We supply finished home appliances to a large household-goods maker, whose range and terms are reviewed with us every year.
They want an entry-level robot vacuum sweeper for flats: small, light, and simple to use.

1. Volume is 60,000 a year. The visible top must be able to change colour between orders, with everything else unchanged.
2. It passes under furniture with 75 mm of clearance. The body is at most 330 mm across and turns on the spot within that width. Ready to run, it weighs at most 1.8 kg.
3. It cleans a path at least 200 mm wide, and sweeps at least 20 mm outside its own body for skirting boards and corners.
4. It works on hard floors and short-pile rugs, crosses rug edges and sills of 4 mm, and travels at 0.15 m/s or more under load.
5. It runs for 90 minutes on a charge and recharges within 4 hours. It must take our existing adapter: 12 V, 1 A, 5.5 x 2.1 mm plug, centre positive.
6. It holds at least 0.25 litre of dirt, is emptied without tools, and filters the air it blows out.
7. It turns away from walls and furniture without marking them, and stops at stairs, in daylight and in the dark.
8. One finger starts and stops it, and lights on top show its state. An adult can carry it in one hand with the bin full.
9. Owners clear hair from everything that sweeps without tools. They change the battery with a screwdriver.
10. Bought-in parts should be available from more than one maker, so that we can change source between yearly talks.

---

## What the brief fixes

Ninety minutes is the tightest need. Two 18650 cells of 3.0 Ah hold 7.4 V x 3.0 Ah = 22.2 Wh, so the whole machine may draw 22.2 / 1.5, or 14.8 W, on average. Cells of 2.2 Ah would allow only 10.8 W, and the motors alone are rated at 12.1 W.

The design mass is 1.61 kg, or 1.71 kg (16.8 N) with 0.1 kg of dirt. That load sizes the wheels, arms and carrying grip.

## Layout

| Choice | Taken | Alternative, and why it loses |
|---|---|---|
| Outline | disc, 290 mm | a 290 mm square sweeps 410 mm when it turns |
| Pick-up | driven roller, small fan | suction alone: a 15 W fan and the wheels' 3 W would empty the 3.0 Ah cells in 74 minutes |
| Wheels | 52 mm | 60 mm wheels raise the top from 65 to 73 mm, only 2 mm under the limit |
| Obstacles | infrared behind windows | a bumper alone has to touch the furniture first |
| Bin | rear drawer | a top-lifted bin cuts another opening into the coloured top |

Battery, caster and main board sit in front. The drive wheels are on the centreline, the roller is behind them, and the bin is at the rear. The top cover and flap carry the order's colour. The deck under them carries the button and obstacle boards and closes the chassis.

## Keeping the wheels on the floor

Each wheel's gear case is also its suspension arm. It swings about its motor's axis, 45 mm from the wheel, and drops 16 degrees: 45 x sin 16 = 12 mm. A rib in the wheel housing stops the arm at ride height and shares the load with a spring. The spring gives about 3.9 N at the tyre there, but only 1.6 N at full drop, so grip is poor on a wheel that hangs low. Its pull on sills and rug edges has to be worked out, and a longer, softer spring fitted if it falls short.

The outer axle bush carries more than the wheel load, as the wheel overhangs it: 7.2 N x 21.7 / 13.2 = 11.8 N, or 0.7 MPa on 4 x 4 mm. At 0.02 m/s that makes 0.014 MPa m/s, light for sintered bronze, which bears about 1.8.

The full bin pulls the balance rearward. A 112 g steel bar over the caster and a 106 g one at the front left, opposite the side brush, keep the centre of mass about 16 mm ahead of the axle. The nose then resists 16.8 N x 0.016 m = 0.27 N m, against 0.14 N m from both wheels at rated torque and 0.23 N m on a 4 mm sill. With the bar over the caster alone it would resist 0.17 N m, and the sill would lift it.

## What the motors must turn

| Drive | Ratio | Rated / peak torque | What it meets |
|---|---|---|---|
| Wheel, each | 64:1 | 0.07 / 0.3 N m | 4 mm step: 7.2 N x 13.9 mm = 0.10 N m, briefly |
| Side brush | 48:1 | 0.02 / 0.11 N m | 0.4 N available at its 53 mm tip |
| Roller | 10:1 | 0.021 / 0.11 N m | 1.2 N available at the bristles |
| Fan | direct | 0.003 / 0.016 N m | 50 mm impeller |

The wheels turn at 94 rpm free, which is 0.26 m/s, and give 0.20 m/s at rated torque. One 48/12-tooth cluster gear serves the wheel, side brush and roller gearboxes, seven to a robot.

## Getting dirt into the bin

The side brush sweeps dirt in from the right. The floor bends the 36 mm roller's bristles by 1.0 to 1.5 mm, and the roller throws dirt up a ramp with a rubber lip at its foot. The bin's inlet is 116 mm wide and the roller 165 mm, so pick-up at the roller's ends needs testing.

Air leaves the bin through a mesh and a pleated filter, then crosses above the roller tunnel. That passage is about 56.3 x 9.4 mm = 529 mm², matched to the fan's 26 mm eye (531 mm²), but the seal at the bin's outlet leaves only 54 x 7.8 mm = 421 mm². If a trial finds the suction weak, port and seal must open as far. The exhaust crosses the inside and leaves by a rear grille.

## Seeing walls and stairs

Three obstacle boards look through tinted windows. Baffles reach to 0.3 mm from each pane, so the lamps don't shine straight into the receiver. Readings with the lamps on and off separate their echo from daylight.

Four stair sensors look down. The front pair sits about 18 mm ahead of the caster's contact point. At 0.26 m/s that leaves 0.07 s to stop. None looks down at the rear, so the robot may only reverse over floor that it has just crossed.

## Pieces and processes

| Pieces | Material | Process and what it asks |
|---|---|---|
| Chassis, deck, top cover, flap, button, housings, arm cases and covers, wheels, guard, scroll and cover, bin, lid, filter tray, hatch, roller caps, drive cover | ABS | injection moulding; 0.6 degrees of draft on most walls, 3 degrees where mould halves shut on each other; top, flap and button painted |
| Windows, stair lenses, light guide | PC | moulding; polished cavity for the windows |
| Cluster gears, brush bush and lid, roller drive case, caster fork | acetal | moulding; running surfaces |
| Pinions, output gears, impeller, caster wheel | PA6 | moulding |
| Side brush hub | PP | moulded round its tufts |
| Tyres, roller end piece | TPE | moulding |
| Wheel and caster axles | steel C10C | cold heading, knurling, plating |
| Roller tube | ABS | sawn, then drilled for 52 tufts |
| Counterweight, side weight | steel S235 | sawn flat bar, drilled, plated |
| Arm springs | stainless steel 304 | coiled |
| Seals, pad, washer, lip | foam, felt, rubber | die cutting |
| Boards | FR4 | etched and soldered |

At 60,000 a year moulds suit nearly every shaped part. The chassis needs one slide, for the flat that holds switch and socket. The bin needs one for its two ports.

The main bought parts are brushed motors, an 18650 pack, JST connectors, sintered bushes, pins, screws, switches, socket, bristles, mesh and filter.

## Wiring, assembly and service

Leads plug into the main board. The button and main-switch plugs each have an empty first way, so they don't fit the wheel or charger headers. Leads to the top let it rise 100 mm while they are plugged in.

The arms, roller drive and fan are built as modules. Then:

1. Switch, socket, caster, stair sensors and both weights go into the chassis.
2. Arms, springs and housings follow, then the brush gears, roller drive and fan.
3. The main board is screwed in and plugged.
4. The windows drop into their notches, and six screws from below close the shell.
5. Battery, roller, guard, side brush and bin go in last.

The guard unclips by hand and frees the roller. The side brush pulls off its gear. Two screws open the battery hatch.

## Check against the brief

| Need | Verdict |
|---|---|
| 1 Volume, colour | colour met: it is confined to top cover and flap. Mould cavities for 60,000 a year have yet to be worked out |
| 2 Size, mass | size met: 65 mm high of 75, about 292 mm over the window beads of 330, also when turning, as the wheels' axis crosses the centre. Mass met only as drawn: 1.61 kg estimated leaves 0.19 kg for bumper, inlet flap and longer brush, which must be weighed up |
| 3 Path, reach | path met in geometry: 238 mm of 200, or 141 + 68 = 209 mm without the roller's end beyond the inlet. Reach not met: 25 mm outside the body, but only diagonally ahead on the right. Straight to the side the brush ends 4 mm inside the body's width, so the robot must turn toward a skirting board to sweep along it. The shaft must move out, with its well and gearbox, and the tufts grow, to reach at least 145 + 20 = 165 mm from the centreline, clear of the tyre |
| 4 Speed | met: 0.20 m/s at rated torque, and still the required 0.15 at 6 V |
| 4 Rugs, sills of 4 mm | to be tested. The guard under the roller is 3.5 mm above the floor: it may drag in pile, and must ride over a 4 mm sill on its bevelled nose, or be raised. The underside ahead of the wheels clears the sills, and the caster climbs them with a push of at most 3.3 N x 7.5 / 5 = 4.9 N, when the bin is empty, of 5.4 N at rated torque, but the tyres need a friction of 0.63. Square-on with a full bin, both wheels need 16.8 N x 13.9 mm = 0.23 N m, and the nose resists 0.27, so it stays down |
| 5 Run time | met: with all motors at rated draw (12.1 W) and 0.7 W for the electronics it is 22.2 Wh / 12.8 W = 1.73 h, or 104 minutes. The cells may lose 13% with age before it falls to 90. Cells of 2.2 Ah would last 76 minutes. The draw on rugs must be measured: it may average 14.8 W |
| 5 Charge | to be tested: the main board has a step-down charger of 1 A, as 0.7 A would take 4.3 h. 3.0 Ah / 1 A = 3.0 h, about 3.4 h with the taper. At 90% efficiency it takes 8.4 W / 0.9 = 9.3 W of the adapter's 12 W. The socket suits its plug, centre positive |
| 6 Bin | not met: it has about 0.29 litre of room and is emptied by hand, but only 0.12 litre lies below the inlet's sill, and the inlet has no flap. It needs one that still opens with 0.25 litre inside. Lying level, that much would bury the inlet, so if a trial finds the flap held shut, the bin must grow |
| 6 Filtered exhaust | filter fitted; leakage to be tested |
| 7 Obstacles, stairs | stairs to be tested; obstacles not met: matt black furniture reflects little infrared, and no bumper backs the sensors up. A soft one with switches must, and its travel and mounting have to be worked out. It may stand out ahead but not at the sides, where the side brush needs its 20 mm and has the tyre behind it |
| 8 Button, lights | met by a 19 mm button on a 1.6 N switch and two lamps, as long as the main switch in the side wall is left on |
| 8 Carrying | to be tested: the open flap is the grip, and its 4 mm pins see only 8.4 N x 6.9 mm / 6.3 mm³ = 9.2 MPa of ABS's 40 or so, but they lie about 58 mm ahead of the centre of mass, so the robot hangs steeply nose up, its bin on the latch. If hold or latch gives way, the hinge must move back |
| 9 Hair, battery | met: guard and side brush (22 N) come off by hand, two screws free the battery |
| 10 Second sources | partly met: the wheel motors' tail shaft and magnet, the pack's five-core lead and the filter's size are special orders. Two makers of each must be approved to our drawings |

The model below doesn't have the side brush's longer reach, the bin's inlet flap or the bumper. All three hold up its release. The second makers don't, as they can be approved while the moulds are cut.

design.py (build123d, millimetres) builds the pieces and their assembly, and ends with product, the parts list, where each made piece names the folder of its shop programs. Its other words: bodies: what moves as one, the first standing still; joins: how the copies of a body hold; joints: a tree, each at 0 in the pose drawn; after: joints that move first; holds_by: the pair that keeps a setting, or hand, or load; flexible: thin and springy; stops: copies that meet at the end of a range; couples: gears, screws, belts and cables; rolls: how it runs on the floor; springs: their two ends; cables: drawn only; order: each copy with the way it comes from, and how far; show: about six seconds of the product at work; comes_out: pulls right out; along: threaded on before the wire is fixed; limbs: a latch, tab or flap that bends as part of its piece; yearly: how many are made in a year; spec: the ratings, loads, sizes and flows of such a product; drives: what moves each axis; tools: tool points with their payload. Part 1 of 4:

FILE: design.py
"""FD-RSW (D) robot sweeper. The middle window looks along -y; the side brush is on the robot's right, at -x."""
import functools
import math

from build123d import *


# ---- Mouldings and screws
DRAFT, WALL, THIN = 0.6, 2.0, 1.6
SHUT_OFF = 3  # the lean of every edge along which the halves of a mould shut on each other
CORNER, THIN_CORNER = WALL / 2, THIN / 2  # inside corners between walls
BOSS, PILOT, CLEAR = 6.0, 2.3, 3.2  # for 2.9 x 9.5 tapping screws
SMALL_BOSS, SMALL_PILOT, SMALL_CLEAR = 4.6, 1.7, 2.4  # for 2.2 x 6.5 tapping screws
PILOT_DEEP, SMALL_PILOT_DEEP = 8.6, 5.5
BOARD = 1.6
GATE_ROOM = 0.6  # so far a piece stands back from the vestige of its neighbour's gate

# ---- Body
Z_BOTTOM, Z_FLOOR, Z_RIM, Z_SEAM, HEIGHT = 5.5, 8, 49.5, 52, 65
R_FOOT, R_WALL, R_TOP, SKIN = 143.4, 144.3, 145, 2.5
WINDOW_Z, WINDOW_PROUD, WINDOW_PANE, WINDOW_FLANGE = 37, 0.8, 1.5, 2
WINDOW_BEAD, WINDOW_BEAD_H = 0.9, 4  # along the foot of each pane
FRONT_WINDOW, SIDE_WINDOW, SIDE_WINDOW_AT = 21, 27, 56  # half angles, and degrees from the front
WINDOWS = [(0, FRONT_WINDOW), (-SIDE_WINDOW_AT, SIDE_WINDOW), (SIDE_WINDOW_AT, SIDE_WINDOW)]
TOWERS = [(s * x, y) for x, y in ((46, -114), (72, -8), (92, 93)) for s in (-1, 1)]  # the screws that close the shell
TOWER_BORE, TOWER_SEAT = 7, 38
RIB, RIB_H = 1.5, 5  # ribs on floor and deck
FLOOR_RIBS_X = [(x, -62, 20) for x in (-72, -53, -34, 53)] + [(72, -62, 15)] + [(x, -110, -62) for x in (-43, 43)]  # x, from y, to y
FLOOR_RIBS_Y = [(-8, -88, -23), (-8, 44, 88), (-46, -88, 88), (-61.3, -72, 72), (-92, 36, 112)] + [(y, s * 82, s * 125) for y in (76, 93) for s in (-1, 1)]
DECK_RIBS_X, DECK_RIBS_Y = (-62, -30, 30, 62), (36, 62, 88, 108)
GRILLE_AT, GRILLE_SLOTS, GRILLE_PITCH, GRILLE_W, GRILLE_Z = -124, 11, 2.5, 4.2, 30  # exhaust
PORT_AT, PORT_R, PORT_Z, PORT_SPACING, PORT_WALL = 124, 141.8, 30, 9, 1.9  # flat for switch and socket

# ---- Top
DOME_R, FIELD_APEX, CREASE_R = 2200, 63.3, 129
BEAD = [(133.5, 61), (141.5, 58.2)]  # radius and height on the rolled rim
SHIELD_APEX, SHIELD_Y, SHIELD_LEVELS = 65.4, -20, (58.8, 66)
SHIELD_FOOT = [(0, -127), (41, -117), (74, -89), (91, -44), (95, 7), (87, 67), (48, 142)]
SHIELD_CREST = [(0, -109), (31, -101), (56, -77), (67, -42), (65, 5), (50, 59), (14, 130)]
PANEL_Y, PANEL_R, PANEL_Z, PANEL_CHAMFER = -46.5, 69, 61.4, (6.5, 4.3, 6)  # the chamfer widens and leans forward as it rises
PAD_Z, LIP_Y, LIP_Z, LIP_ROLL = 64.3, -62.5, 61.7, 14
BUTTON_D, BEZEL_D, BUTTON_TRAVEL = 19, 25, 0.25
BUTTON_Z, KEY_H, KEY_STEM = PAD_Z - SKIN - 1.7, 7, 3.5  # the button sits on the key's stem, its flange 0.5 clear of the top
LAMPS, LAMP_D, LAMP_RELIEF = (-18.5, -28), 3.6, 0.15
FLAP_GAP, FLAP_Y, FLAP_Z, FLAP_PIN, FLAP_PIN_X, FLAP_OPEN = 0.8, -74.3, 56.7, 4, 71, 90
FLAP_RIB, FLAP_RIBS, FLAP_SKIRT = 1.1, (-55, -33, -11, 11, 33, 55), 3.5  # under the flap
FLAP_TOP, FLAP_NOSE = PANEL_Z - 0.1 - FLAP_Z, PANEL_Y - PANEL_R + FLAP_GAP - FLAP_Y  # from the hinge line
CATCH_W, CATCH_T, CATCH_BARB, CATCH_L, CATCH_PRESS = 4, 1, 0.35, 9.5, 5.2  # the tongue that keeps the flap shut
TRAY_R, TRAY_Y, TRAY_Z, TRAY_TOP = 71, -61, 47.5, 58.5  # closed finger tray under the flap
TROUGH_X, TROUGH_Z = 66.6, 43.3  # takes the tail of the open flap
TOP_SCREWS = [(s * x, y) for x, y in ((80, -72), (50, 24), (93, 76)) for s in (-1, 1)]
TOP_SCREW_Z, TOP_LIFT = Z_RIM + 0.6, 100  # its leads let the top rise so far

# ---- Gears of module 0.5; pinions are shifted out and wheels in
MODULE, SHIFT, BACKLASH, FACE, LEVEL = 0.5, 0.3, 0.05, 3.4, 3.9
PINION, BRUSH_PINION, WHEEL_TEETH, ROLLER_TEETH = 12, 16, 48, 30
PINION_L, PIN, PIN_BORE, PIN_BOSS = 4.2, 2, 2.15, 4.4
STAGE = MODULE * (PINION + WHEEL_TEETH) / 2
JOURNAL, JOURNAL_BORE, BUSH_D = 9, 9.2, 11.8
MOTOR_D, MOTOR_L, FLAT_MOTOR_L, MOTOR_TAB, MOTOR_TAB_AT, MOTOR_SCREW_AT, MOTOR_BOSS, MOTOR_TAIL = 24.4, 25, 12.3, 2.5, 8, 8.5, 6, 1.25

# ---- Wheel arms; their z runs outward from the motor's face and their x toward the wheel
TYRE_D, TYRE_W, RIM_D, TREADS = 52, 15, 45, 20
ARM_X, ARM_L, ARM_R, ARM_W, ARM_DROP = 94, 3 * STAGE, 14.5, 14.6, 16
AXLE_Z, PIVOT_Y = TYRE_D / 2, -ARM_L
ARM_GEARS = [2.8 + k * LEVEL for k in range(3)]
ARM_PINS = [(STAGE, 0.8), (2 * STAGE, 2.0)]  # place, and the floor of the pin's hole
ARM_SCREWS = [(-10.8, 0), (ARM_L + 11.2, -11.2), (ARM_L + 11.2, 11.2)]
COLLAR_D, TRUNNION_D, PEG_AT, PIVOT_PLAY = 28, 7, 2 * STAGE, 0.15
AXLE_D, AXLE_COLLAR, AXLE_END, AXLE_LEVELS = 3.94, 4.8, 3.5, (1.6, 10.6, 14.4, 19.8, 29.6)
WHEEL_AT = 17
SPRING_AT, SPRING_X, SPRING_D, SPRING_WIRE, SPRING_FREE, SPIGOT = 20, 12.9, 6.5, 0.6, 22.5, 3.4
HOUSING_ROOF, HOUSING_IN, HOUSING_MID, HOUSING_OUT = 53.5, 93.2, 112.6, 128
BUMP_STOP_Y = 9  # the rib in the housing that carries the robot on its arm
HOUSING_SCREWS = [(87.4, -25.5), (87.4, 8), (120, 33.8)]
SPRING_L = HOUSING_ROOF - AXLE_Z - ARM_R
Z_MOUNT = 16.5  # top of the bosses that carry housings, fan, roller drive and side weight
ENCODER_T, ENCODER_AT, MAGNET_D, MAGNET_T = 1.0, -MOTOR_L - MOTOR_TAIL, 14, 2.5
MAGNET_AT = ENCODER_AT - ENCODER_T - 1.8 - MAGNET_T

# ---- Side brush: 48 to 1
BRUSH_AT, BRUSH_R, TUFTS, TUFT_ANGLE = (-88, -78), 53, 5, 215
BRUSH_TRAIN = [(-60, STAGE), (0, STAGE), (-90, MODULE * (BRUSH_PINION + WHEEL_TEETH) / 2)]  # way and distance to the next shaft
BRUSH_WELL, BRUSH_ROOF, BRUSH_MOUTH = 12.3, 10.8, (18, 2.1)  # the hub turns in a well in the underside; radius and depth of its chamfer
BRUSH_GEARS = [BRUSH_ROOF + 5.7 + k * LEVEL for k in range(3)]
BUSH_SEAT, BRUSH_PIN_Z, BRUSH_LID_Z = BRUSH_ROOF + 3.8, BRUSH_ROOF + 4, BRUSH_ROOF + 17.5
BRUSH_SCREWS = [(-71.5, -73.5), (-81.5, -107.5), (-102.5, -83.3)]
HUB_D, HUB_Z, HUB_T, HUB_FOOT, TUFT_ROOT, TUFT_D, TUFT_SLOPE = 22, 10.3, 3.7, 4.7, 5.3, 2.2, 20  # the tufts point down from HUB_Z on the axis
HUB_PEG, HUB_TIP, HUB_LEG, HUB_BARB, HUB_BARB_W = (5.4, 4), BRUSH_GEARS[0] + 1.7, 1.3, 0.5, 2.4  # the split peg that clicks into the gear

# ---- Roller: 10 to 1
ROLLER_Y, ROLLER_D, ROLLER_X, TUBE_L, TUBE_D, TUBE_BORE = 40, 36, -67.5, 165, 16, 10
ROLLER_BITE = 1.5  # so far the floor bends the bristles back as they pass; the stretch of the tyres takes 0.5 of it
ROLLER_Z = ROLLER_D / 2 - ROLLER_BITE
ROW, ROW_PITCH, ROW_WAVE, BRISTLE_D = 27, 6, 35, 2.5
CAP_D, CAP_SPIGOT, PEG, END_D, END_L = 21, 8, 5, 10, 8.6
TUNNEL_X, TUNNEL_Y, TUNNEL_Z, TUNNEL_R = (-70, 104), (21.5, 61.2), 36, 17
MOUTH_X, GUARD_Z, GUARD_SWING = (-50, 70), 3.5, 7
RAMP, RAMP_WALL, RAMP_RELIEF = [(54.4, GUARD_Z), (62, 21.5)], 2.4, 1.6  # its far end leans in, to swing past the edge of the mouth
RAMP_ANGLE = math.degrees(math.atan2(RAMP[1][1] - RAMP[0][1], RAMP[1][0] - RAMP[0][0]))
LIP_X, LIP_H, LIP_T, LIP_DROP = (MOUTH_X[0] + 0.6, MOUTH_X[1] - 1.2), 12, 1, 3.3
OPENING_X, OPENING_Y, GUARD_NOSE = (ROLLER_X - 0.3, ROLLER_X + TUBE_L + 0.3), (ROLLER_Y - 14.8, ROLLER_Y + 14.8), 1.5
SKIDS, SKID_W, SKID_H = (57, 108), 1.2, 2.5  # bars across the guard's opening, measured along the tube
PRONGS_Y, PRONG_W, PRONG_X = (26, 55.5), 5, -73
CLIPS, CLIP_W, CLIP_T, CLIP_Z, BARB = [(70, 16.2, -1), (93, 66.5, 1)], 8, 1.4, 17, 0.6  # x, y of the catch, and the way the barb points
DRIVE_X, DRIVE_W, DRIVE_R, DRIVE_WAY = -72.4, 12.7, 9.5, 102
DRIVE_SCREWS, DRIVE_FEET, DRIVE_FOOT_AT = [(13, 5), (-16.2, 4.5), (6.5, 33.5)], (11.5, -22.5), 21.1

# ---- Bin: 0.3 litre, a drawer in the rear
BAY_X, BAY_Y, BAY_MOUTH = 80.5, 63, 34.3  # the mouth's half angle in the side wall, at the floor
BIN_X, BIN_Y, BIN_Z, BIN_TOP, BIN_TRAVEL = 77.6, 64.6, 8.05, 47.4, 85
INLET_X, INLET_Z, OUTLET_X, OUTLET_Z, OUTLET_TOP, OUTLET_BAR = (-48, 68), (22, 34), 28, 38, 45.8, 33
BAY_KEYS_Y, BAY_KEY_X = (75, 111), BIN_X + 0.2  # ribs that pass the tub, and stop the wider lid of a bin that is upside down
GRIP_X, GRIP_Y, GRIP_Z, GRIP_LIP = 16, 124, 29, 23
LATCH_W, LATCH_ROOT, LATCH_BARB, LATCH_PRESS = 16, 100, 1.4, 6
HOOKS_Y, HOOK_W, HOOK_L, HOOK_X, HOOK_WINDOW = (76, 104), 10, 12, BIN_X + 1.2, (1.9, 5)
FILTER_X, FILTER_Y, FILTER_Z, FILTER_H = 43, (81.5, 117), 30, 8
FILTER_HOOK = (FILTER_X + THIN + 1.6, 96)  # the lid's two hooks that carry the filter tray
LID_HOOKS = [(HOOK_X, y) for y in HOOKS_Y] + [FILTER_HOOK]

# ---- Fan
FAN_AT, IMPELLER_D, BLADES, EYE_D = (26, -23), 50, 9, 26
SCROLL_Z, SCROLL_TOP, VOLUTE = Z_MOUNT + 1.5, 28, (27, 29.4, 31.5)  # radius at the tongue, opposite it, and at the outlet
SCROLL_SCREWS = [(25.5, 19.5), (-29, 8), (15, -29.8)]
FAN_SCREWS = [(-14, -26), (53, 7.5), (53, -51)]
DUCT_X, DUCT_Y, DUCT_TOP = 30, 9, 49
PLENUM = [(-29, 23), (-29, 9.8), (8, -42), (44, -42), (44, -2), (29, 9.8), (29, 23)]

# ---- Caster, battery and boards
CASTER_Y, CASTER_D, CASTER_W, TRAIL, CASTER_WELL, CASTER_ROOF, STEM_D, STEM_TOP = -118, 18, 10, 6, 17.5, 21.3, 5.5, 28.2
CELL_D, PACK_L, BATTERY_Y, BATTERY_BAY, BATTERY_ROOF = 18.5, 68, -78.5, (35, 19), 27.6
HATCH_SCREW_X, HATCH_EAR_W, HATCH_EAR_Z = 40.8, 10, 10.6
NICHE_X, NICHE_W, NICHE_Y = -25, 17, -37.5  # behind the bay, for the pack's lead and for the fingers that pull its plug
WEIGHT, WEIGHT_Y, WEIGHT_Z, WEIGHT_BORE = (76, 25, 8), -120.5, CASTER_ROOF + WALL, 11  # counterweight of flat bar
WEIGHT_SCREWS = [(-28, -114), (28, -114)]
SIDE_WEIGHT, SIDE_WEIGHT_AT, SIDE_WEIGHT_SCREWS = (38, 30, 12), (69, -92), [(56, -92), (82, -92)]  # a second one, opposite the side brush
MAIN_AT, MAIN_SIZE, MAIN_HOLES = (0, -83, 32.5), (-48, 48, -24, 36), [(s * 43, t * 19) for s in (-1, 1) for t in (-1, 1)]
KEY_Z, KEY_SIZE, KEY_HOLES = 54.2, (-11, 11, -33, 18), [(0, 13.5), (-6.5, -11)]
EYES_AT, EYE_R, EYE_Z, EYE_SIZE, EYE_HOLE, BAFFLE_AT, BAFFLE_T, BAFFLE_GAP = (0, -48, 48), 129.5, 40, (46, 13), 8.3, 13.5, 1.4, 0.3
CLIFFS_AT = {"front right": (-14, 180), "front left": (14, 0), "right": (-69, 0), "left": (69, 180)}  # degrees from the front, and the turn of the board
CLIFF_R, CLIFF_Z, CLIFF_SIZE, CLIFF_HOLE = 134, 13, (29, 10), -11.3
LENS, LENS_AT, LENS_FLANGE = (5.8, 6.6), 3.7, 0.7  # lamp and receiver have a lens and a black chamber each
EYE_PADS, CLIFF_PADS, KEY_PADS, ENCODER_PADS = (0, 3.4), (12.8, 0), (-8.6, -23), (0, 14.2)  # where the leads are soldered in
CORE, WIRE, THICK_WIRE, TIE_X = 0.9, 1.2, 1.4, 78  # 28, 24 and 22 AWG, and the tie that holds the cores on a wheel motor
PAD_PITCH, BEND = 2, 3.2  # of the holes for leads; the radius of a lead's bends, in diameters
PLUGS = {"PH": (2, 0.95, 4.5, 6, 7.5), "XH": (2.5, 1.2, 5.75, 7, 9.8)}  # JST series: pitch, end wall, width, height of the header, and with its plug
HEADERS = {  # on the main board: series, ways, x, y, angle
    "button": ("PH", 6, -40, 31, 180), "roller": ("XH", 2, -2.5, 31, 180), "fan": ("XH", 2, 9, 31, 180), "switch": ("PH", 3, 23, 31, 180), "charge": ("PH", 2, 31, 31, 180),
    "side brush": ("PH", 2, -43.5, -11.5, -90), "right wheel": ("PH", 5, -43.5, -1.5, -90), "left wheel": ("PH", 5, 43.5, -1.5, 90),
    **{name: ("PH", 4, 11 * k, -19.5, 0) for k, name in enumerate(("right cliff", "right eye", "front right cliff", "front eye", "front left cliff", "left eye", "left cliff"), -3)}}
KEYED = ("button", "switch")  # their first way stays empty, so that their plugs fit neither the wheels' nor the charger's header
PACK_HEADER = ("XH", 5, NICHE_X, 29)  # under the main board; it reaches through the roof of the niche

# ---- Main switch and charge socket, as sold
ROCKER_SWITCH_L = 15  # rim length, in front of the panel
ROCKER_SWITCH_W = 10.5  # rim width
ROCKER_SWITCH_RIM = 1.5  # rim thickness
ROCKER_SWITCH_CUT_L = 13.5  # cut-out length
ROCKER_SWITCH_CUT_W = 8.5  # cut-out width
ROCKER_SWITCH_PANEL_MIN = 0.8  # thinnest panel
ROCKER_SWITCH_PANEL_MAX = 2  # thickest panel
ROCKER_SWITCH_DEPTH = 10.5  # body depth behind the panel's front, without the tabs
ROCKER_SWITCH_TILT = 11  # tilt of the rocker to either side
ROCKER_SWITCH_TAB_W = 2.8  # width of the push-on tabs
ROCKER_SWITCH_TAB_L = 6  # length of the tabs
ROCKER_SWITCH_TABS = [[0, 0], [5, 0]]  # tabs' places, x and y
DC_PANEL_SOCKET_PIN = 2.0  # centre pin
DC_PANEL_SOCKET_MOUTH = 6.3  # opening for the plug
DC_PANEL_SOCKET_FLANGE = 13.8  # flange diameter
DC_PANEL_SOCKET_FLANGE_H = 2  # flange height
DC_PANEL_SOCKET_NECK = 12  # major diameter of the neck's thread
DC_PANEL_SOCKET_FLATS = 11  # across the neck's two flats
DC_PANEL_SOCKET_LEN = 14  # neck length behind the panel's front
DC_PANEL_SOCKET_DEEP = 10  # depth that the plug enters
DC_PANEL_SOCKET_PANEL = 2  # panel thickness as drawn
DC_PANEL_SOCKET_NUT = 14  # nut, across flats
DC_PANEL_SOCKET_NUT_H = 4.3  # nut height
DC_PANEL_SOCKET_TAGS = [[0, 0], [0, -4], [0, 4]]  # solder tags, as [x, y]: centre pin, sleeve, switch
DC_PANEL_SOCKET_TAG = [2.2, 0.4, 4.5]  # tag: width, thickness, length

LOW, HIGH = (Align.CENTER, Align.CENTER, Align.MIN), (Align.CENTER, Align.CENTER, Align.MAX)
CUT, CLIP = Mode.SUBTRACT, Mode.INTERSECT


# ---- Outlines and features that many pieces share

def polar(r, degrees, centre=(0, 0)):
    return centre[0] + r * math.cos(math.radians(degrees)), centre[1] + r * math.sin(math.radians(degrees))


def lean(height, degrees=DRAFT):
    return height * math.tan(math.radians(degrees))


def outline(*corners):
    """A polygon; a third value rounds that corner."""
    with BuildSketch() as sketch:
        Polygon(*[c[:2] for c in corners], align=None)
        for x, y, radius in (c for c in corners if len(c) > 2 and c[2]):
            fillet(sketch.vertices().sort_by_distance((x, y, 0))[0], radius)
    return sketch.sketch


def rect(x0, x1, y0, y1, r=0):
    return outline((x0, y0, r), (x1, y0, r), (x1, y1, r), (x0, y1, r))


def centred(size, r):
    return rect(-size[0] / 2, size[0] / 2, -size[1] / 2, size[1] / 2, r)


def hull(circles, grow=0):
    """The band round circles (x, y, radius) that are listed anticlockwise."""
    circles = [((x, y), r + grow) for x, y, r in circles]
    pairs = list(zip(circles, circles[1:] + circles[:1]))
    ways = [math.degrees(math.atan2(b[1] - a[1], b[0] - a[0]) - math.acos((ra - rb) / math.dist(a, b))) for (a, ra), (b, rb) in pairs]
    with BuildSketch() as sketch:
        with BuildLine():
            for ((a, ra), (b, rb)), way, then in zip(pairs, ways, ways[1:] + ways[:1]):
                Line(polar(ra, way, a), polar(rb, way, b))
                CenterArc(b, rb, way, (then - way) % 360)
        make_face()
    return sketch.sketch


def segment(radius, centre_y, chord_y):
    """The part of a disc that lies in front of a chord."""
    half = math.sqrt(radius ** 2 - (chord_y - centre_y) ** 2)
    with BuildSketch() as sketch:
        with BuildLine():
            ThreePointArc((-half, chord_y), (0, centre_y - radius), (half, chord_y))
            Line((half, chord_y), (-half, chord_y))
        make_face()
    return sketch.sketch


def arch(centre, top, radius):
    """A round-headed notch about (centre, top) that opens downward, with draft."""
    left, right = polar(radius, 180 - SHUT_OFF, (centre, top)), polar(radius, SHUT_OFF, (centre, top))
    with BuildSketch() as sketch:
        with BuildLine():
            ThreePointArc(left, (centre, top + radius), right)
            Polyline(right, (right[0] + lean(right[1], SHUT_OFF), 0), (left[0] - lean(left[1], SHUT_OFF), 0), left)
        make_face()
    return sketch.sketch


def teeth(count, shift):
    """Involute gear, pressure angle 20 degrees, with a tooth on +x."""
    angle, pitch = math.radians(20), MODULE * count / 2
    base, root, tip = pitch * math.cos(angle), pitch + MODULE * (shift - 1.25), pitch + MODULE * (shift + 1)
    thick = MODULE * (math.pi / 2 + 2 * shift * math.tan(angle)) - BACKLASH

    def flank(r, side, tooth):
        roll = math.acos(min(base / r, 1))
        return polar(r, 360 * tooth / count + side * math.degrees(thick / (2 * pitch) + math.tan(angle) - angle - math.tan(roll) + roll))

    start = base if base > root + 0.1 else root
    edges = []
    for k in range(count):
        for side in (-1, 1):
            edges.append(Edge.make_three_point_arc(*[flank(r, side, k) for r in (start, (start + tip) / 2, tip)]))
            if start > root:
                edges.append(Edge.make_line(flank(root, side, k), flank(start, side, k)))
        edges += [Edge.make_line(flank(tip, -1, k), flank(tip, 1, k)), Edge.make_line(flank(root, 1, k), flank(root, -1, k + 1))]
    with BuildSketch() as sketch:
        make_face(edges)
    return sketch.sketch


def drafted(sketch, z0, z1, draft=DRAFT):
    """The outline at level z0, extruded to level z1 and narrowing on the way."""
    base = Plane((0, 0, z0), z_dir=(0, 0, z1 - z0))
    solid = Solid.extrude(sketch.face().moved(Pos(0, 0, z0)), (0, 0, z1 - z0))
    return solid.draft(solid.faces().filter_by(Plane.XY, reverse=True), base, draft) if draft else solid


def prism(sketch, z0, z1, draft=DRAFT, mode=Mode.ADD):
    add(drafted(sketch, z0, z1, draft), mode=mode)


def edges_at(shape, z):
    """The edges of the flat faces at level z."""
    return shape.faces().filter_by(Plane.XY).filter_by_position(Axis.Z, z - 0.001, z + 0.001).edges()


def creases(solid):
    """The edges at which two faces meet at more than 10 degrees."""
    def sharp(edge):
        normals = [face.normal_at(edge @ 0.5) for face in solid.faces() if edge in face.edges()]
        return normals[0].get_angle(normals[-1]) > 10

    return solid.edges().filter_by(sharp)


def rounded(solid, z, radius):
    """With its end at level z rounded all round."""
    return solid.fillet(radius, edges_at(solid, z))


def cupped(sketch, z0, z1, radius):
    """As drafted, and rounded at level z1: a room with round inside corners, or the wall about it."""
    return rounded(drafted(sketch, z0, z1), z1, radius)


def across(sketch, x0, x1):
    """An outline in y and z, extruded from x0 to x1."""
    return extrude(Plane.YZ.offset(x0) * sketch, x1 - x0, dir=(1, 0, 0), mode=Mode.PRIVATE)


def post(d, z0, z1, at=(0, 0), draft=DRAFT):
    """A round boss or core pin of diameter d at level z0 that narrows toward z1."""
    plane, height = Plane((*at, z0), z_dir=(0, 0, z1 - z0)), abs(z1 - z0)
    return Solid.make_cone(d / 2, d / 2 - lean(height, draft), height, plane) if draft else Solid.make_cylinder(d / 2, height, plane)


def bosses(d, z0, z1, places=((0, 0),), draft=DRAFT, mode=Mode.ADD):
    add([post(d, z0, z1, at, draft) for at in places], mode=mode)


def holes(d, z0, z1, places=((0, 0),), draft=0):
    bosses(d, z0, z1, places, draft, CUT)


def turned(*corners):
    """An outline in radius and z, revolved."""
    return revolve(Plane.XZ * outline(*corners), Axis.Z, mode=Mode.PRIVATE)


def rod(d, start, end):
    way = Vector(end) - Vector(start)
    return Solid.make_cylinder(d / 2, way.length, Plane(start, z_dir=way))


def lead_in(d, z, way, places=((0, 0),), size=0.3):
    """Chamfers the mouths at level z of holes that run in the direction way."""
    holes(d + 2 * size, z, z + way * 1.5 * size, places, 45)


def pilots(z, way, places, small=False, deep=None):
    d = SMALL_PILOT if small else PILOT
    holes(d, z, z + way * (deep or (SMALL_PILOT_DEEP if small else PILOT_DEEP)), places, DRAFT)


def ribs(along_y, along_x, z, height):
    return [*[drafted(rect(x - RIB / 2, x + RIB / 2, a, b), z, z + height) for x, a, b in along_y],
            *[drafted(rect(a, b, y - RIB / 2, y + RIB / 2), z, z + height) for y, a, b in along_x]]


def motor_seat(at, way, z0, z1):
    """Pilot for the motor's boss, and its two M2 screws 17 apart."""
    holes(MOTOR_BOSS + 0.1, z0, z1, [at])
    holes(2.2, z0, z1, motor_screws(at, way))


def motor_screws(at, way):
    return [polar(s * MOTOR_SCREW_AT, way, at) for s in (-1, 1)]


def on_rim(degrees, radius, along=0):
    """The point at that radius and angle from the front, moved along the tangent."""
    return polar(along, degrees, polar(radius, degrees - 90))


def wall_r(z):
    return R_FOOT + (R_WALL - R_FOOT) * (z - Z_BOTTOM) / (Z_RIM - Z_BOTTOM)


def drum(inset, z0, z1):
    """All that lies further in than inset from the side wall's face."""
    return Solid.make_cone(wall_r(z0) - inset, wall_r(z1) - inset, z1 - z0, Plane.XY.offset(z0))


BRUSH_SHAFTS = [BRUSH_AT]  # brush, second gear, first gear, motor
for way, distance in BRUSH_TRAIN:
    BRUSH_SHAFTS.append(polar(distance, way, BRUSH_SHAFTS[-1]))
DRIVE_GEAR = polar(MODULE * (PINION + ROLLER_TEETH) / 2, DRIVE_WAY)
DRIVE_MOTOR = polar(STAGE, DRIVE_WAY, DRIVE_GEAR)
DRIVE_BOSSES = [(DRIVE_X - DRIVE_FOOT_AT, ROLLER_Y - x) for x in DRIVE_FEET]
PACK_AT = (MAIN_AT[0] + PACK_HEADER[2], MAIN_AT[1] + PACK_HEADER[3])
HATCH_SCREWS = [(s * HATCH_SCREW_X, BATTERY_Y) for s in (-1, 1)]
MAIN_POSTS = [(MAIN_AT[0] + x, MAIN_AT[1] + y) for x, y in MAIN_HOLES]
EYE_SCREWS = [on_rim(a, EYE_R, s * EYE_HOLE) for a in EYES_AT for s in (-1, 1)]
CLIFFS = [Rot(0, 0, a) * Pos(0, -CLIFF_R) * Rot(0, 0, turn) for a, turn in CLIFFS_AT.values()]
CLIFF_SCREWS = [on_rim(a, CLIFF_R, -CLIFF_HOLE if turn else CLIFF_HOLE) for a, turn in CLIFFS_AT.values()]
LENSES = [place * Pos(s * LENS_AT, 0) for place in CLIFFS for s in (-1, 1)]
HOUSING_BOSSES = [(s * x, y) for s in (-1, 1) for x, y in HOUSING_SCREWS]
BRISTLES = [(z, 90 + 180 * row + ROW_WAVE * math.sin(2 * math.pi * k / (ROW - 1)))  # along the tube, and round it; each row sweeps the gaps of the other
            for row in (0, 1) for k in range(ROW) if (z := (k + (row + 1) / 2) * ROW_PITCH) not in SKIDS]


# ---- Top

def dome(apex, radius):
    with BuildSketch(Plane.XZ) as section:
        with BuildLine():
            edge = (radius, apex - radius ** 2 / (2 * DOME_R))
            TangentArc((0, apex), edge, tangent=(1, 0))
            Polyline(edge, (radius, Z_SEAM), (0, Z_SEAM), (0, apex))
        make_face()
    return revolve(section.sketch, Axis.Z, mode=Mode.PRIVATE)


def shield_section(half, z):
    points = [(-x, y, z) for x, y in half[:0:-1]] + [(x, y, z) for x, y in half]
    steps = [0]
    for a, b in zip(SHIELD_FOOT, SHIELD_FOOT[1:]):
        steps.append(steps[-1] + math.dist(a, b))
    return Wire([Edge.make_spline(points, parameters=[-s for s in steps[:0:-1]] + steps), Edge.make_line(points[-1], points[0])])


@functools.cache
def top_skin(t):
    """All that lies more than t under the top's face: rolled rim, dome, shield, round panel and lip."""
    crease = (CREASE_R, FIELD_APEX - CREASE_R ** 2 / (2 * DOME_R) - t)
    with BuildPart() as pad:
        with BuildSketch(Plane.YZ):
            with BuildLine():
                crest, nose = (LIP_Y + LIP_ROLL, PAD_Z - t), (LIP_Y, LIP_Z - t)
                Polyline(nose, (LIP_Y, 58 - t), (35, 58 - t), (35, PAD_Z - t), crest)
                TangentArc(crest, nose, tangent=(-1, 0))
            make_face()
        extrude(amount=PANEL_R + 5, both=True)
        bosses(2 * (PANEL_R + 1.4 - t), 57 - t, 65 - t, [(0, PANEL_Y + 0.8 + 1.6 * t)], 10, CLIP)
    with BuildPart() as skin:
        add(Solid.make_loft([shield_section(half, z - t) for half, z in zip((SHIELD_FOOT, SHIELD_CREST), SHIELD_LEVELS)], ruled=True))
        add(dome(SHIELD_APEX - t, 170).moved(Pos(0, SHIELD_Y) * Rot(0, 0, -90)), mode=CLIP)
        bosses(2 * BEAD[0][0], Z_SEAM, 70, draft=0, mode=CLIP)
        with BuildSketch(Plane.XZ):
            with BuildLine():
                TangentArc((0, FIELD_APEX - t), crease, tangent=(1, 0))
                Spline(crease, (BEAD[0][0], BEAD[0][1] - t), (BEAD[1][0] - 0.7 * t, BEAD[1][1] - 0.7 * t), (R_TOP - t, Z_SEAM), tangents=[(1, 0.55), (0.08, -1)])
                Polyline((R_TOP - t, Z_SEAM), (0, Z_SEAM), (0, FIELD_APEX - t))
            make_face()
        revolve(axis=Axis.Z)
        rings = [Wire.make_circle(PANEL_R - 0.5 + grow, Plane((0, PANEL_Y - shift, PANEL_Z - 0.4 - t + rise), x_dir=(0, -1, 0), z_dir=(0, 0, 1))) for grow, shift, rise in ((0, 0, 0), PANEL_CHAMFER)]
        add(Solid.make_loft(rings, ruled=True), mode=CUT)
        add(pad.part)
    return skin.part


def make_top_cover():
    with BuildPart() as inside:  # screw bosses, the keeper for the flap's catch, and pads that keep its pins down
        bosses(SMALL_BOSS + 0.3, 66, Z_SEAM, TOP_SCREWS)
        prism(rect(-CATCH_W / 2 - 1, CATCH_W / 2 + 1, PANEL_Y - PANEL_R - 1.6, PANEL_Y - PANEL_R - 0.01), PANEL_Z - 1, Z_SEAM)
        for s in (-1, 1):
            prism(rect(s * (FLAP_PIN_X - 1.8) - 0.8, s * (FLAP_PIN_X - 1.8) + 0.8, FLAP_Y - 3, FLAP_Y + 3), 66, FLAP_Z + FLAP_PIN / 2 + 0.15)
        add(top_skin(SKIN / 2), mode=CLIP)
    with BuildPart() as top:
        add(top_skin(0))
        add(top_skin(SKIN), mode=CUT)
        add(inside.part)
        add(turned((0, PAD_Z - 1), (BEZEL_D / 2 + 1.4, PAD_Z - 1), (BEZEL_D / 2 - 1, HEIGHT, 1), (0, HEIGHT)))  # bezel
        holes(BUTTON_D + 1, 60, HEIGHT)
        holes(LAMP_D, 60, HEIGHT, [(0, y) for y in LAMPS])
        lead_in(LAMP_D, PAD_Z - SKIN, 1, [(0, y) for y in LAMPS])
        prism(segment(PANEL_R, PANEL_Y, LIP_Y), 56, 66, 0, CUT)
        pilots(Z_SEAM, 1, TOP_SCREWS, small=True)
    return top.part


def catch_notch():
    return drafted(rect(-CATCH_W / 2 - 1.4, CATCH_W / 2 + 1.4, FLAP_NOSE - 2, FLAP_NOSE + 4), -FLAP_SKIRT, FLAP_TOP - WALL, SHUT_OFF)


def flap_catch():
    """A tongue in the flap's skirt. Its barb lies 0.35 under the top cover's keeper, and lets go over a 40 degree ramp with 3 N."""
    face, root = FLAP_NOSE + 0.05, FLAP_TOP - WALL
    barb, tip = FLAP_NOSE - FLAP_GAP - CATCH_BARB, root - CATCH_L
    with BuildPart() as tongue:
        add(across(outline((face, root), (face - 0.15, tip + 2.9), (barb, tip + 1.55), (barb, tip + 1.3), (face, tip), (face + CATCH_T - 0.15, tip), (face + CATCH_T, root)), -CATCH_W, CATCH_W))
        prism(rect(-CATCH_W / 2, CATCH_W / 2, barb - 1, face + 3), root, tip - 1, SHUT_OFF, CLIP)
    return tongue.part


def make_flap():
    """About its hinge line. A fingertip on its 11 mm tail tips it up, and it then serves to carry the robot."""
    radius, centre, rear, top = PANEL_R - FLAP_GAP, PANEL_Y - FLAP_Y, LIP_Y - FLAP_GAP - FLAP_Y, FLAP_TOP
    half = math.sqrt(radius ** 2 - centre ** 2)
    with BuildPart() as flap:
        prism(segment(radius, centre, rear), 0, top, 1)
        fillet(flap.faces().sort_by(Axis.Z)[-1].edges(), 0.7)
        prism(segment(radius, centre, FLAP_PIN / 2 - 0.2), 0, -FLAP_SKIRT, 1)  # the skirt stiffens it and gives the fingers a hold
        holes(2 * (radius - WALL), -FLAP_SKIRT, top - WALL, [(0, centre)], 1)
        add(catch_notch(), mode=CUT)
        add(flap_catch())
        for x in FLAP_RIBS:
            prism(rect(x - FLAP_RIB / 2, x + FLAP_RIB / 2, centre - math.sqrt((radius - WALL / 2) ** 2 - x ** 2), rear - 0.1), top - WALL, 0)
        for s in (-1, 1):
            add(rod(FLAP_PIN, (s * (half - 2.7), 0, 0), (s * FLAP_PIN_X, 0, 0)))
            prism(rect(s * (half - 1.9) - 1.2, s * (half - 1.9) + 1.2, -FLAP_PIN / 2 - 0.1, FLAP_PIN / 2 + 0.1), top - 1, 0, 0)
            gusset = outline(*[(s * (half + out), z) for out, z in ((-1.2, 0), (2.1, 0), (2, -1.6), (-0.3, 0.1 - FLAP_SKIRT), (-1.2, 0.1 - FLAP_SKIRT))])
            extrude(Plane.XZ * gusset, 1, both=True)
    return flap.part


def make_button():
    """Its flange stands on z = 0."""
    top, r, seat, bore = HEIGHT - BUTTON_Z, BUTTON_D / 2, KEY_Z + BOARD + KEY_H - BUTTON_Z, KEY_STEM / 2 - 0.02
    with BuildPart() as button:
        add(turned((0, seat), (bore, seat), (bore, 0.6), (bore + 0.25, 0.2), (2.7, 0.2), (2.8, top - 1.6), (r - 1.4, top - 1.6), (r - 1.3, 0), (r + 1.6, 0), (r + 1.6, 1.2), (r, 1.2), (r - 0.05, top, 0.6), (r - 4, top), (r - 5, top - 0.25), (0, top - 0.3)))
    return button.part


def make_light_guide():
    """Two light pipes on a bridge, whose top is z = 0. The rear one is pressed in all round; the front one is oval and grips across only, so that their distance may scatter."""
    with BuildPart() as guide:
        prism(rect(-3, 3, LAMPS[1] - 3, LAMPS[0] + 3, 2), -1.2, 0, 0)
        bosses(LAMP_D + 0.04, 0, SKIN, [(0, LAMPS[0])], 0)
        with BuildSketch(), Locations((0, LAMPS[1])):
            Ellipse(LAMP_D / 2 + 0.02, LAMP_D / 2 - LAMP_RELIEF)
        extrude(amount=SKIN)
        bosses(3, -1.2, -4.4, [(0, y) for y in LAMPS], 1)
        bosses(2.6, -1.2, KEY_Z + BOARD + SKIN - PAD_Z, [(0, sum(LAMPS) / 2)], 1)  # stands on the board
    return guide.part


def eye_chamber():
    """Two baffles that reach the pane, and a rear wall: with deck and board they shut each eye's receiver off from its lamps."""
    x, rear = BAFFLE_AT + BAFFLE_T / 2, EYE_SIZE[1] / 2 - EYE_R
    tip = -math.sqrt((wall_r(Z_RIM) + WINDOW_PROUD - WINDOW_PANE - BAFFLE_GAP) ** 2 - x ** 2)
    half = [(x, rear), (x, tip), (x - BAFFLE_T, tip), (x - BAFFLE_T, rear - BAFFLE_T)]
    return drafted(outline(*half[::-1], *[(-u, v) for u, v in half]), Z_RIM, EYE_Z + BOARD + 0.1)


def make_deck():
    """Its rim is the black band above the windows."""
    with BuildPart() as deck:
        add(turned((0, Z_RIM), (R_WALL, Z_RIM), (R_WALL, Z_SEAM), (R_TOP - SKIN - 0.6, Z_SEAM), (R_TOP - SKIN - 0.8, Z_SEAM + 1.2), (R_TOP - SKIN - 2.2, Z_SEAM + 1.2), (R_TOP - SKIN - 2.3, Z_SEAM), (0, Z_SEAM)))
        for z in (TRAY_Z, TRAY_TOP):  # finger tray
            prism(segment(TRAY_R + 1.8, PANEL_Y, TRAY_Y + 1.8), Z_SEAM - 1, z)
        for z in (TROUGH_Z, TRAY_TOP):
            prism(rect(-TROUGH_X - 1.8, TROUGH_X + 1.8, FLAP_Y - 1.8, TRAY_Y + 1.8), Z_SEAM - 1, z)
        prism(segment(TRAY_R, PANEL_Y, TRAY_Y), TRAY_TOP, TRAY_Z + WALL, mode=CUT)
        prism(rect(-TROUGH_X, TROUGH_X, FLAP_Y - lean(TRAY_TOP - TROUGH_Z - WALL), TRAY_Y), TRAY_TOP, TROUGH_Z + WALL, mode=CUT)  # its front wall stops the open flap
        grip = FLAP_PIN / 2 + 0.1  # cradles for the flap's pins
        add(across(hull([(FLAP_Y, FLAP_Z, grip), (FLAP_Y, TRAY_TOP + 2, grip)]), -TRAY_R - 2, TRAY_R + 2), mode=CUT)
        add(ribs([(x, PANEL_Y - TRAY_R, PANEL_Y - PANEL_R + FLAP_GAP + 2) for x in (-8, 8)], [], TRAY_Z + 1, FLAP_Z - FLAP_SKIRT - TRAY_Z - 1))  # stops, shut
        add(ribs([(x, 0, DECK_RIBS_Y[-1]) for x in DECK_RIBS_X], [(y, DECK_RIBS_X[0], DECK_RIBS_X[-1]) for y in DECK_RIBS_Y], Z_SEAM, RIB_H - 1))
        bosses(BOSS, Z_RIM, TOWER_SEAT + WALL, TOWERS)
        bosses(SMALL_BOSS, Z_RIM, EYE_Z + BOARD, EYE_SCREWS)
        bosses(SMALL_BOSS, Z_SEAM, KEY_Z, KEY_HOLES)
        add([Rot(0, 0, a) * eye_chamber() for a in EYES_AT])
        back = wall_r(WINDOW_Z) - SKIN - 0.1 - WINDOW_PANE
        fin = drafted(rect(-0.7, 0.7, -back, -back + 4), Z_RIM, WINDOW_Z)  # keeps a window's flange against the wall
        add([Rot(0, 0, a + s * (half + 1.2)) * fin for a, half in WINDOWS for s in (-1, 1)])
        for s in (-1, 1):  # the wheel housings, the roller drive and the fan motor stand through it
            prism(outline(*[(s * x, y, 2) for x, y in ((90.5, -53), (115.5, -53), (115.5, -33), (131, -33), (131, 27), (90.5, 27))]), Z_RIM, Z_SEAM, 0, CUT)
        prism(rect(-118, DRIVE_X + 1, 22, 60, 2), Z_RIM, Z_SEAM, 0, CUT)
        holes(MOTOR_D + 2, Z_RIM, Z_SEAM, [FAN_AT])
        prism(rect(FAN_AT[0] - 3, FAN_AT[0] + 3, FAN_AT[1] - 23, FAN_AT[1], 2), Z_RIM, Z_SEAM, 0, CUT)  # fan leads
        prism(rect(-27, -13, -44, -30, 3), Z_RIM, Z_SEAM, 0, CUT)  # button lead
        prism(rect(-7.5, 7.5, R_TOP - SKIN - 0.4, R_TOP + 1), Z_SEAM, Z_SEAM - GATE_ROOM, mode=CUT)  # clears the top cover's gate
        pilots(TOWER_SEAT + WALL, 1, TOWERS)
        pilots(EYE_Z + BOARD, 1, EYE_SCREWS, small=True, deep=7)
        pilots(KEY_Z, -1, KEY_HOLES, small=True)
        holes(SMALL_CLEAR, Z_RIM, Z_SEAM, TOP_SCREWS)
        holes(4.8, Z_RIM, TOP_SCREW_Z, TOP_SCREWS, DRAFT)
    return deck.part


# ---- Windows

def window_outline(half_angle, grow, top):
    half, low = R_TOP * math.sin(math.radians(half_angle)) + grow, WINDOW_Z - grow
    foot, head = half - lean(Z_RIM - low, SHUT_OFF), half + lean(top - Z_RIM, SHUT_OFF)  # its ends lean with the chassis' notch
    return outline((-foot, low, 2.5 + grow), (foot, low, 2.5 + grow), (head, top), (-head, top))


def outward(sketch, half_angle, draft=DRAFT, reach=R_TOP + 4):
    """An outline in x and z, extruded toward the front through the side wall."""
    return Rot(90, 0, 0) * drafted(sketch, (R_WALL - 8) * math.cos(math.radians(half_angle + 3)), reach, draft)


def window_hollow(half_angle):
    """The room behind a pane. It is open at the top, where the deck's baffles come down."""
    with BuildPart() as hollow:
        add(drum(WINDOW_PANE - WINDOW_PROUD, WINDOW_Z - 4, Z_RIM + 3))
        add(outward(window_outline(half_angle, -1, Z_RIM + 2), half_angle, SHUT_OFF, R_TOP), mode=CLIP)
    return hollow.part


def window(half_angle):
    """A tinted pane, polished on both faces, with a bead along its foot."""
    z0, z1, back = WINDOW_Z - 4, Z_RIM + 1, SKIN + 0.1
    bead = [(0, WINDOW_Z - 0.6), (WINDOW_BEAD, WINDOW_Z + 0.8, 1), (WINDOW_BEAD, WINDOW_Z + WINDOW_BEAD_H - 0.9, 1), (0, WINDOW_Z + WINDOW_BEAD_H)]
    with BuildPart() as flange:
        add(drum(back, z0, z1))
        add(outward(window_outline(half_angle, WINDOW_FLANGE, Z_RIM), half_angle), mode=CLIP)
    with BuildPart() as pane:
        add(turned((0, z0), *[(wall_r(z) + WINDOW_PROUD + out, z, *r) for out, z, *r in ((0, z0), *bead, (0, z1))], (0, z1)))
        add(outward(window_outline(half_angle, 0, Z_RIM), half_angle), mode=CLIP)
        add(flange.part)
        add([drum(back + WINDOW_PANE, z0, z1), window_hollow(half_angle)], mode=CUT)
    return pane.part


def make_front_window():
    return window(FRONT_WINDOW)


def make_side_window():
    return window(SIDE_WINDOW)


# ---- Chassis

def tunnel(t):
    with BuildPart() as room:
        prism(rect(TUNNEL_X[0] - t, TUNNEL_X[1] + t, TUNNEL_Y[0] - t, TUNNEL_Y[1] + t), Z_BOTTOM, TUNNEL_Z + t)
        fillet(edges_at(room, TUNNEL_Z + t).sort_by(Axis.Y)[0], TUNNEL_R + t)
        ends = [edge for k in (0, -1) for edge in room.faces().sort_by(Axis.X)[k].edges().sort_by(Axis.Z)[1:]]
        fillet([*ends, edges_at(room, TUNNEL_Z + t).sort_by(Axis.Y)[-1]], CORNER + t / 2)
    return room.part


def niche(t):
    """Behind the battery bay, for the pack's lead and plug."""
    return rect(NICHE_X - NICHE_W / 2 - t, NICHE_X + NICHE_W / 2 + t, BATTERY_Y + BATTERY_BAY[1] - 3 - t, NICHE_Y + t, 1.5 + t)


def wells(t):
    """The rooms that open downward, grown by t: roller tunnel, battery bay and niche, hatch ears, wells for caster and side brush, and screw towers."""
    x, y = BATTERY_BAY
    return [tunnel(t),
            cupped(rect(-x - t, x + t, BATTERY_Y - y - t, BATTERY_Y + y + t, 1.5 + t), Z_BOTTOM, BATTERY_ROOF + t, CORNER + t),
            cupped(niche(t), Z_BOTTOM, BATTERY_ROOF + t, CORNER + t),
            drafted(rect(-HATCH_SCREW_X - 4.7 - t, HATCH_SCREW_X + 4.7 + t, BATTERY_Y - HATCH_EAR_W / 2 - t, BATTERY_Y + HATCH_EAR_W / 2 + t, 1 + t), Z_BOTTOM, HATCH_EAR_Z + t),
            rounded(post(2 * (CASTER_WELL + t), Z_BOTTOM, CASTER_ROOF + t, (0, CASTER_Y)), CASTER_ROOF + t, CORNER + t),
            post(2 * (BRUSH_WELL + t), Z_BOTTOM, BRUSH_ROOF + t, BRUSH_AT),
            *[post(TOWER_BORE + 2 * t, Z_BOTTOM, TOWER_SEAT + 1.5 * t, at) for at in TOWERS]]

def wall_notches():
    """Open at the rim, where the deck closes them: the windows and the exhaust grille."""
    slot = drafted(rect(-GRILLE_W / 2, GRILLE_W / 2, -R_TOP - 4, -R_WALL + 6), Z_RIM, GRILLE_Z, SHUT_OFF)
    return [*[Rot(0, 0, a) * outward(window_outline(half, 0.05, Z_RIM), half, 0, 2 * R_TOP) for a, half in WINDOWS],
            *[Rot(0, 0, GRILLE_AT + GRILLE_PITCH * (k - GRILLE_SLOTS // 2)) * slot for k in range(GRILLE_SLOTS)]]


def bay_mouth(gap=0):
    """The opening in the side wall that the bin's rear closes, less a gap at each end. Its ends are radial, and lean apart as they rise."""
    corners = [on_rim(180 - BAY_MOUTH, r, gap) for r in (R_TOP - 20, 2 * R_TOP)]
    return drafted(outline(*corners, *[(-x, y) for x, y in corners[::-1]]), Z_FLOOR, Z_RIM, -SHUT_OFF)


def bay_notches():
    """Cut from above: the bin's bay and its mouth, the way for the air duct, and the opening for the pack's socket."""
    flare = lean(Z_RIM - Z_FLOOR)
    return [cupped(rect(-BAY_X - flare, BAY_X + flare, BAY_Y - flare, R_TOP + 5, WALL), Z_RIM, Z_FLOOR, SKIN / 2), bay_mouth(),
            drafted(rect(-DUCT_X - 0.2, DUCT_X + 0.2, BAY_Y - 5, BAY_Y + 2), Z_RIM, TUNNEL_Z + WALL),
            drafted(Pos(*PACK_AT) * centred((NICHE_W - 0.8, 7), 0.5), BATTERY_ROOF + WALL, BATTERY_ROOF - CORNER, SHUT_OFF)]


def tunnel_notches():
    """Cut from below: the mouth to the bin, the roller's two ends, and the guard's prongs."""
    ends = drafted(rect(DRIVE_X - 0.8, TUNNEL_X[1] + 9, *TUNNEL_Y), Z_BOTTOM, TUNNEL_Z, SHUT_OFF)
    return [drafted(rect(*MOUTH_X, BAY_Y - 8, BAY_Y + 1.5), Z_BOTTOM, TUNNEL_Z, SHUT_OFF),
            across(arch(ROLLER_Y, ROLLER_Z, 4.2), DRIVE_X - 2, TUNNEL_X[0] + 2) & ends,
            across(arch(ROLLER_Y, ROLLER_Z, END_D / 2), TUNNEL_X[1] - 2, TUNNEL_X[1] + 10) & ends,
            *[drafted(rect(PRONG_X - 0.2, TUNNEL_X[0] + 2, y - PRONG_W / 2 - 0.4, y + PRONG_W / 2 + 0.4), Z_BOTTOM, Z_FLOOR + 2.6, SHUT_OFF) for y in PRONGS_Y]]


PORT = Rot(0, 0, PORT_AT) * Pos(0, -PORT_R, PORT_Z) * Rot(90, 0, 0)  # z points out of the flat


def port_cuts():
    """The flat, the rocker switch's 13.5 x 8.5 cut-out and the charge socket's 12.2 hole with its flats."""
    with BuildPart() as cuts:
        holes_deep = -PORT_WALL - 0.6
        bosses(12.2, 0, holes_deep, [(PORT_SPACING, 0)], 0)
        prism(rect(0, 20, -5.6, 5.6), 0, holes_deep, 0, CLIP)
        prism(rect(-PORT_SPACING - 6.85, -PORT_SPACING + 6.85, -4.25, 4.25), 0, holes_deep, 0)
        prism(rect(-19, 19, -9, 9, 3), 6, 0, 2)
    return PORT * cuts.part


def brush_box(grow):
    radii = (13.2, 13.2, 11.2, 13.2)
    return hull([(*BRUSH_SHAFTS[k], r) for k, r in zip((0, 1, 3, 2), radii)], grow)


def plenum(grow):
    with BuildSketch() as sketch:
        add(outline(*PLENUM))
        offset(amount=grow, kind=Kind.INTERSECTION)
    return sketch.sketch


def plenum_band(width, end):
    """The band along the plenum's wall, open toward the roller tunnel."""
    with BuildSketch() as band:
        add(plenum(width / 2))
        add(plenum(-width / 2), mode=CUT)
        add(rect(-DUCT_X - 5, DUCT_X + 5, end, end + 10), mode=CUT)
    return band.sketch


def cradle(x, d, half, top):
    with BuildPart() as rib:
        prism(rect(x - 1, x + 1, PIVOT_Y - half, PIVOT_Y + half), Z_FLOOR, top)
        add(rod(d + 2 * PIVOT_PLAY, (x - 2, PIVOT_Y, AXLE_Z), (x + 2, PIVOT_Y, AXLE_Z)), mode=CUT)
    return rib.part


def make_chassis():
    peg_y, peg_z = polar(PEG_AT, -ARM_DROP, (PIVOT_Y, AXLE_Z))
    with BuildPart() as floor_ribs:  # and the back of the flat for switch and socket
        add(ribs(FLOOR_RIBS_X, FLOOR_RIBS_Y, Z_FLOOR, RIB_H))
        add(Rot(0, 0, PORT_AT) * drafted(rect(-21, 21, -R_TOP - 2, -PORT_R + PORT_WALL + lean(PORT_Z - Z_FLOOR)), Z_FLOOR, PORT_Z + 11))
        add(drum(SKIN / 2, Z_BOTTOM, Z_RIM + 1), mode=CLIP)
    with BuildPart() as plenum_wall:
        prism(plenum(0.8), Z_FLOOR, Z_MOUNT - 1)
        prism(plenum(-0.7), Z_MOUNT - 1, Z_FLOOR, mode=CUT)
    with BuildPart() as bay_walls:
        prism(rect(-BAY_X - SKIN - 0.2, BAY_X + SKIN + 0.2, BAY_Y - SKIN - 0.2, R_TOP + 5, SKIN), Z_FLOOR, Z_RIM)
        add(drum(SKIN / 2, Z_BOTTOM, Z_RIM + 1), mode=CLIP)
    with BuildPart() as gearbox:  # the lower half of the side brush's gearbox
        prism(brush_box(THIN), Z_FLOOR, BRUSH_LID_Z)
        add(cupped(brush_box(0.15), BRUSH_LID_Z, Z_FLOOR, THIN_CORNER), mode=CUT)
        bosses(SMALL_BOSS + 0.3, Z_FLOOR, BRUSH_LID_Z, BRUSH_SCREWS)
        pilots(BRUSH_LID_Z, -1, BRUSH_SCREWS, small=True, deep=7)
        bosses(BUSH_D + 4, BRUSH_ROOF + 1, BUSH_SEAT, [BRUSH_AT])
        for at, z in zip(BRUSH_SHAFTS[1:3], BRUSH_GEARS):
            bosses(PIN_BOSS, Z_FLOOR, z - 0.5, [at])
    with BuildPart() as chassis:
        add(drum(0, Z_BOTTOM, Z_RIM))
        fillet(chassis.faces().sort_by(Axis.Z)[0].edges(), 1.2)
        add(drum(SKIN, Z_FLOOR, Z_RIM), mode=CUT)
        add(wells(WALL))
        add(bay_walls.part)
        fillet(chassis.edges(Select.NEW) - edges_at(chassis, Z_FLOOR) - edges_at(chassis, Z_RIM), SKIN / 2)  # where the bay meets tunnel and side wall
        fillet(edges_at(chassis, Z_FLOOR), CORNER)
        prism(rect(-8, 8, CASTER_Y + CASTER_WELL - 2, BATTERY_Y - BATTERY_BAY[1]), Z_FLOOR, CASTER_ROOF - 2 * CORNER)
        add(wall_notches(), mode=CUT)
        add([floor_ribs.part, plenum_wall.part, gearbox.part])
        bosses(STEM_D + 4.2, CASTER_ROOF, STEM_TOP - 0.2, [(0, CASTER_Y)])
        bosses(BOSS, Z_FLOOR, Z_MOUNT, HOUSING_BOSSES + FAN_SCREWS + DRIVE_BOSSES + SIDE_WEIGHT_SCREWS)
        bosses(BOSS, HATCH_EAR_Z + 1, HATCH_EAR_Z + PILOT_DEEP + 1.2, HATCH_SCREWS)
        bosses(BOSS + 0.8, Z_FLOOR, MAIN_AT[2], MAIN_POSTS)
        bosses(SMALL_BOSS, Z_FLOOR, CLIFF_Z, CLIFF_SCREWS)
        add([place * drafted(centred((2 * LENS_AT + LENS[0] + 2.8, CLIFF_SIZE[1] + 1.2), 2), Z_FLOOR, CLIFF_Z) for place in CLIFFS])  # chambers for the lenses
        bosses(BOSS + 0.8, Z_FLOOR, WEIGHT_Z, WEIGHT_SCREWS)
        for s in (-1, 1):  # cradles for the arm's pivot, and the stop that ends its drop
            add([cradle(s * (HOUSING_IN - 1), COLLAR_D, COLLAR_D / 2, AXLE_Z - 7), cradle(s * (HOUSING_MID + 1), TRUNNION_D, TRUNNION_D / 2 + 0.1, AXLE_Z - 2.8)])
            prism(rect(s * (HOUSING_IN - 1) - 1, s * (HOUSING_IN - 1) + 1, peg_y - 2.5, peg_y + 3.5), Z_FLOOR, peg_z - PIN_BOSS / 2)
        for x, y, s in CLIPS:  # catches for the guard
            prism(rect(x - CLIP_W / 2, x + CLIP_W / 2, y + s * 0.9 - 0.9, y + s * 0.9 + 0.9), Z_FLOOR, CLIP_Z)
        add(wells(0) + bay_notches() + tunnel_notches() + [port_cuts()], mode=CUT)
        add(ribs([], [(y, s * BAY_KEY_X, s * (BAY_X + 1)) for y in BAY_KEYS_Y for s in (-1, 1)], Z_FLOOR, RIB_H))
        add(Pos(*BRUSH_AT) * turned((0, Z_BOTTOM), (BRUSH_MOUTH[0], Z_BOTTOM), (BRUSH_WELL - 0.1, Z_BOTTOM + BRUSH_MOUTH[1]), (0, Z_BOTTOM + BRUSH_MOUTH[1])), mode=CUT)
        prism(rect(DRIVE_X - DRIVE_W - THIN - 0.3, DRIVE_X + 0.2, ROLLER_Y - 5, ROLLER_Y + 5), Z_FLOOR + CORNER, ROLLER_Z - DRIVE_R, mode=CUT)  # seat of the roller drive
        prism(rect(HOUSING_IN - WALL - 1, TUNNEL_X[1] + WALL, 17, TUNNEL_Y[0] - WALL - 0.3), Z_FLOOR + CORNER, Z_FLOOR, mode=CUT)  # room for the left housing's foot
        for s in (-1, 1):  # openings for arm and wheel; slots beside the bin latch
            corners = ((HOUSING_IN + 0.3, -42), (HOUSING_MID - 0.4, -42), (HOUSING_MID - 0.4, -29.5), (HOUSING_OUT - 0.4, -29.5), (HOUSING_OUT - 0.4, 27.5), (109.4, 27.5), (109.4, 16.7), (HOUSING_IN + 0.3, 16.7))
            prism(outline(*[(s * x, y, 1) for x, y in corners]), Z_BOTTOM, Z_FLOOR, 0, CUT)
            prism(rect(s * (LATCH_W / 2 + 0.75) - 0.75, s * (LATCH_W / 2 + 0.75) + 0.75, LATCH_ROOT, R_TOP), Z_BOTTOM, Z_FLOOR, 0, CUT)
        add(across(outline((GRIP_Y + 0.1, Z_FLOOR), (GRIP_Y + 4.5, Z_FLOOR), (GRIP_Y + 1, Z_FLOOR + LATCH_BARB), (GRIP_Y + 0.1, Z_FLOOR + LATCH_BARB)), -LATCH_W / 2 + 1, LATCH_W / 2 - 1))
        for x, y, s in CLIPS:
            prism(rect(x - CLIP_W / 2 - 1.5, x + CLIP_W / 2 + 1.5, y - s * 1.4 - 1.4, y - s * 1.4 + 1.4), Z_BOTTOM, Z_FLOOR + CORNER, 0, CUT)
        prism(Pos(0, BATTERY_Y - BATTERY_BAY[1]) * centred((7, 2 * GATE_ROOM), 0.5), Z_BOTTOM, Z_FLOOR, mode=CUT)  # clears the hatch's gate
        lens_hole = drafted(centred((LENS[0] + 0.1, LENS[1] + 0.2), 0.6), Z_BOTTOM, Z_FLOOR, 0)
        chamber = drafted(centred((LENS[0] + 0.35, LENS[1] + 2 * (LENS_FLANGE + GATE_ROOM)), 0.6), CLIFF_Z, Z_FLOOR)  # either end clears the lens' gate
        add([place * room for place in LENSES for room in (lens_hole, chamber)], mode=CUT)
        holes(CLEAR, TOWER_SEAT, TOWER_SEAT + WALL, TOWERS)
        holes(BOSS + 0.4, TOWER_SEAT + WALL + 1, TOWER_SEAT + WALL, TOWERS, 10)  # pilots for the deck's bosses
        holes(STEM_D + 0.3, CASTER_ROOF, STEM_TOP, [(0, CASTER_Y)])
        lead_in(STEM_D + 0.3, CASTER_ROOF, 1, [(0, CASTER_Y)])
        holes(BUSH_D - 0.08, BRUSH_ROOF, BUSH_SEAT, [BRUSH_AT])
        holes(BUSH_D + 0.5, BUSH_SEAT, BUSH_SEAT - 1.3, [BRUSH_AT], 17)  # lead-in
        holes(PIN - 0.03, BRUSH_PIN_Z, BRUSH_LID_Z, BRUSH_SHAFTS[1:3])
        holes(3.6, Z_BOTTOM, MAIN_AT[2] - PILOT_DEEP - 1.5, MAIN_POSTS, DRAFT)
        holes(2.3, Z_BOTTOM, BRUSH_LID_Z - 8.5, BRUSH_SCREWS, DRAFT)
        holes(3.6, Z_BOTTOM, WEIGHT_Z - PILOT_DEEP - 2, WEIGHT_SCREWS, DRAFT)
        pilots(WEIGHT_Z, -1, WEIGHT_SCREWS, deep=PILOT_DEEP + 0.5)
        pilots(MAIN_AT[2], -1, MAIN_POSTS)
        pilots(Z_MOUNT, -1, HOUSING_BOSSES + FAN_SCREWS + DRIVE_BOSSES + SIDE_WEIGHT_SCREWS)
        pilots(HATCH_EAR_Z, 1, HATCH_SCREWS)
        pilots(CLIFF_Z, -1, CLIFF_SCREWS, small=True)
    return chassis.part
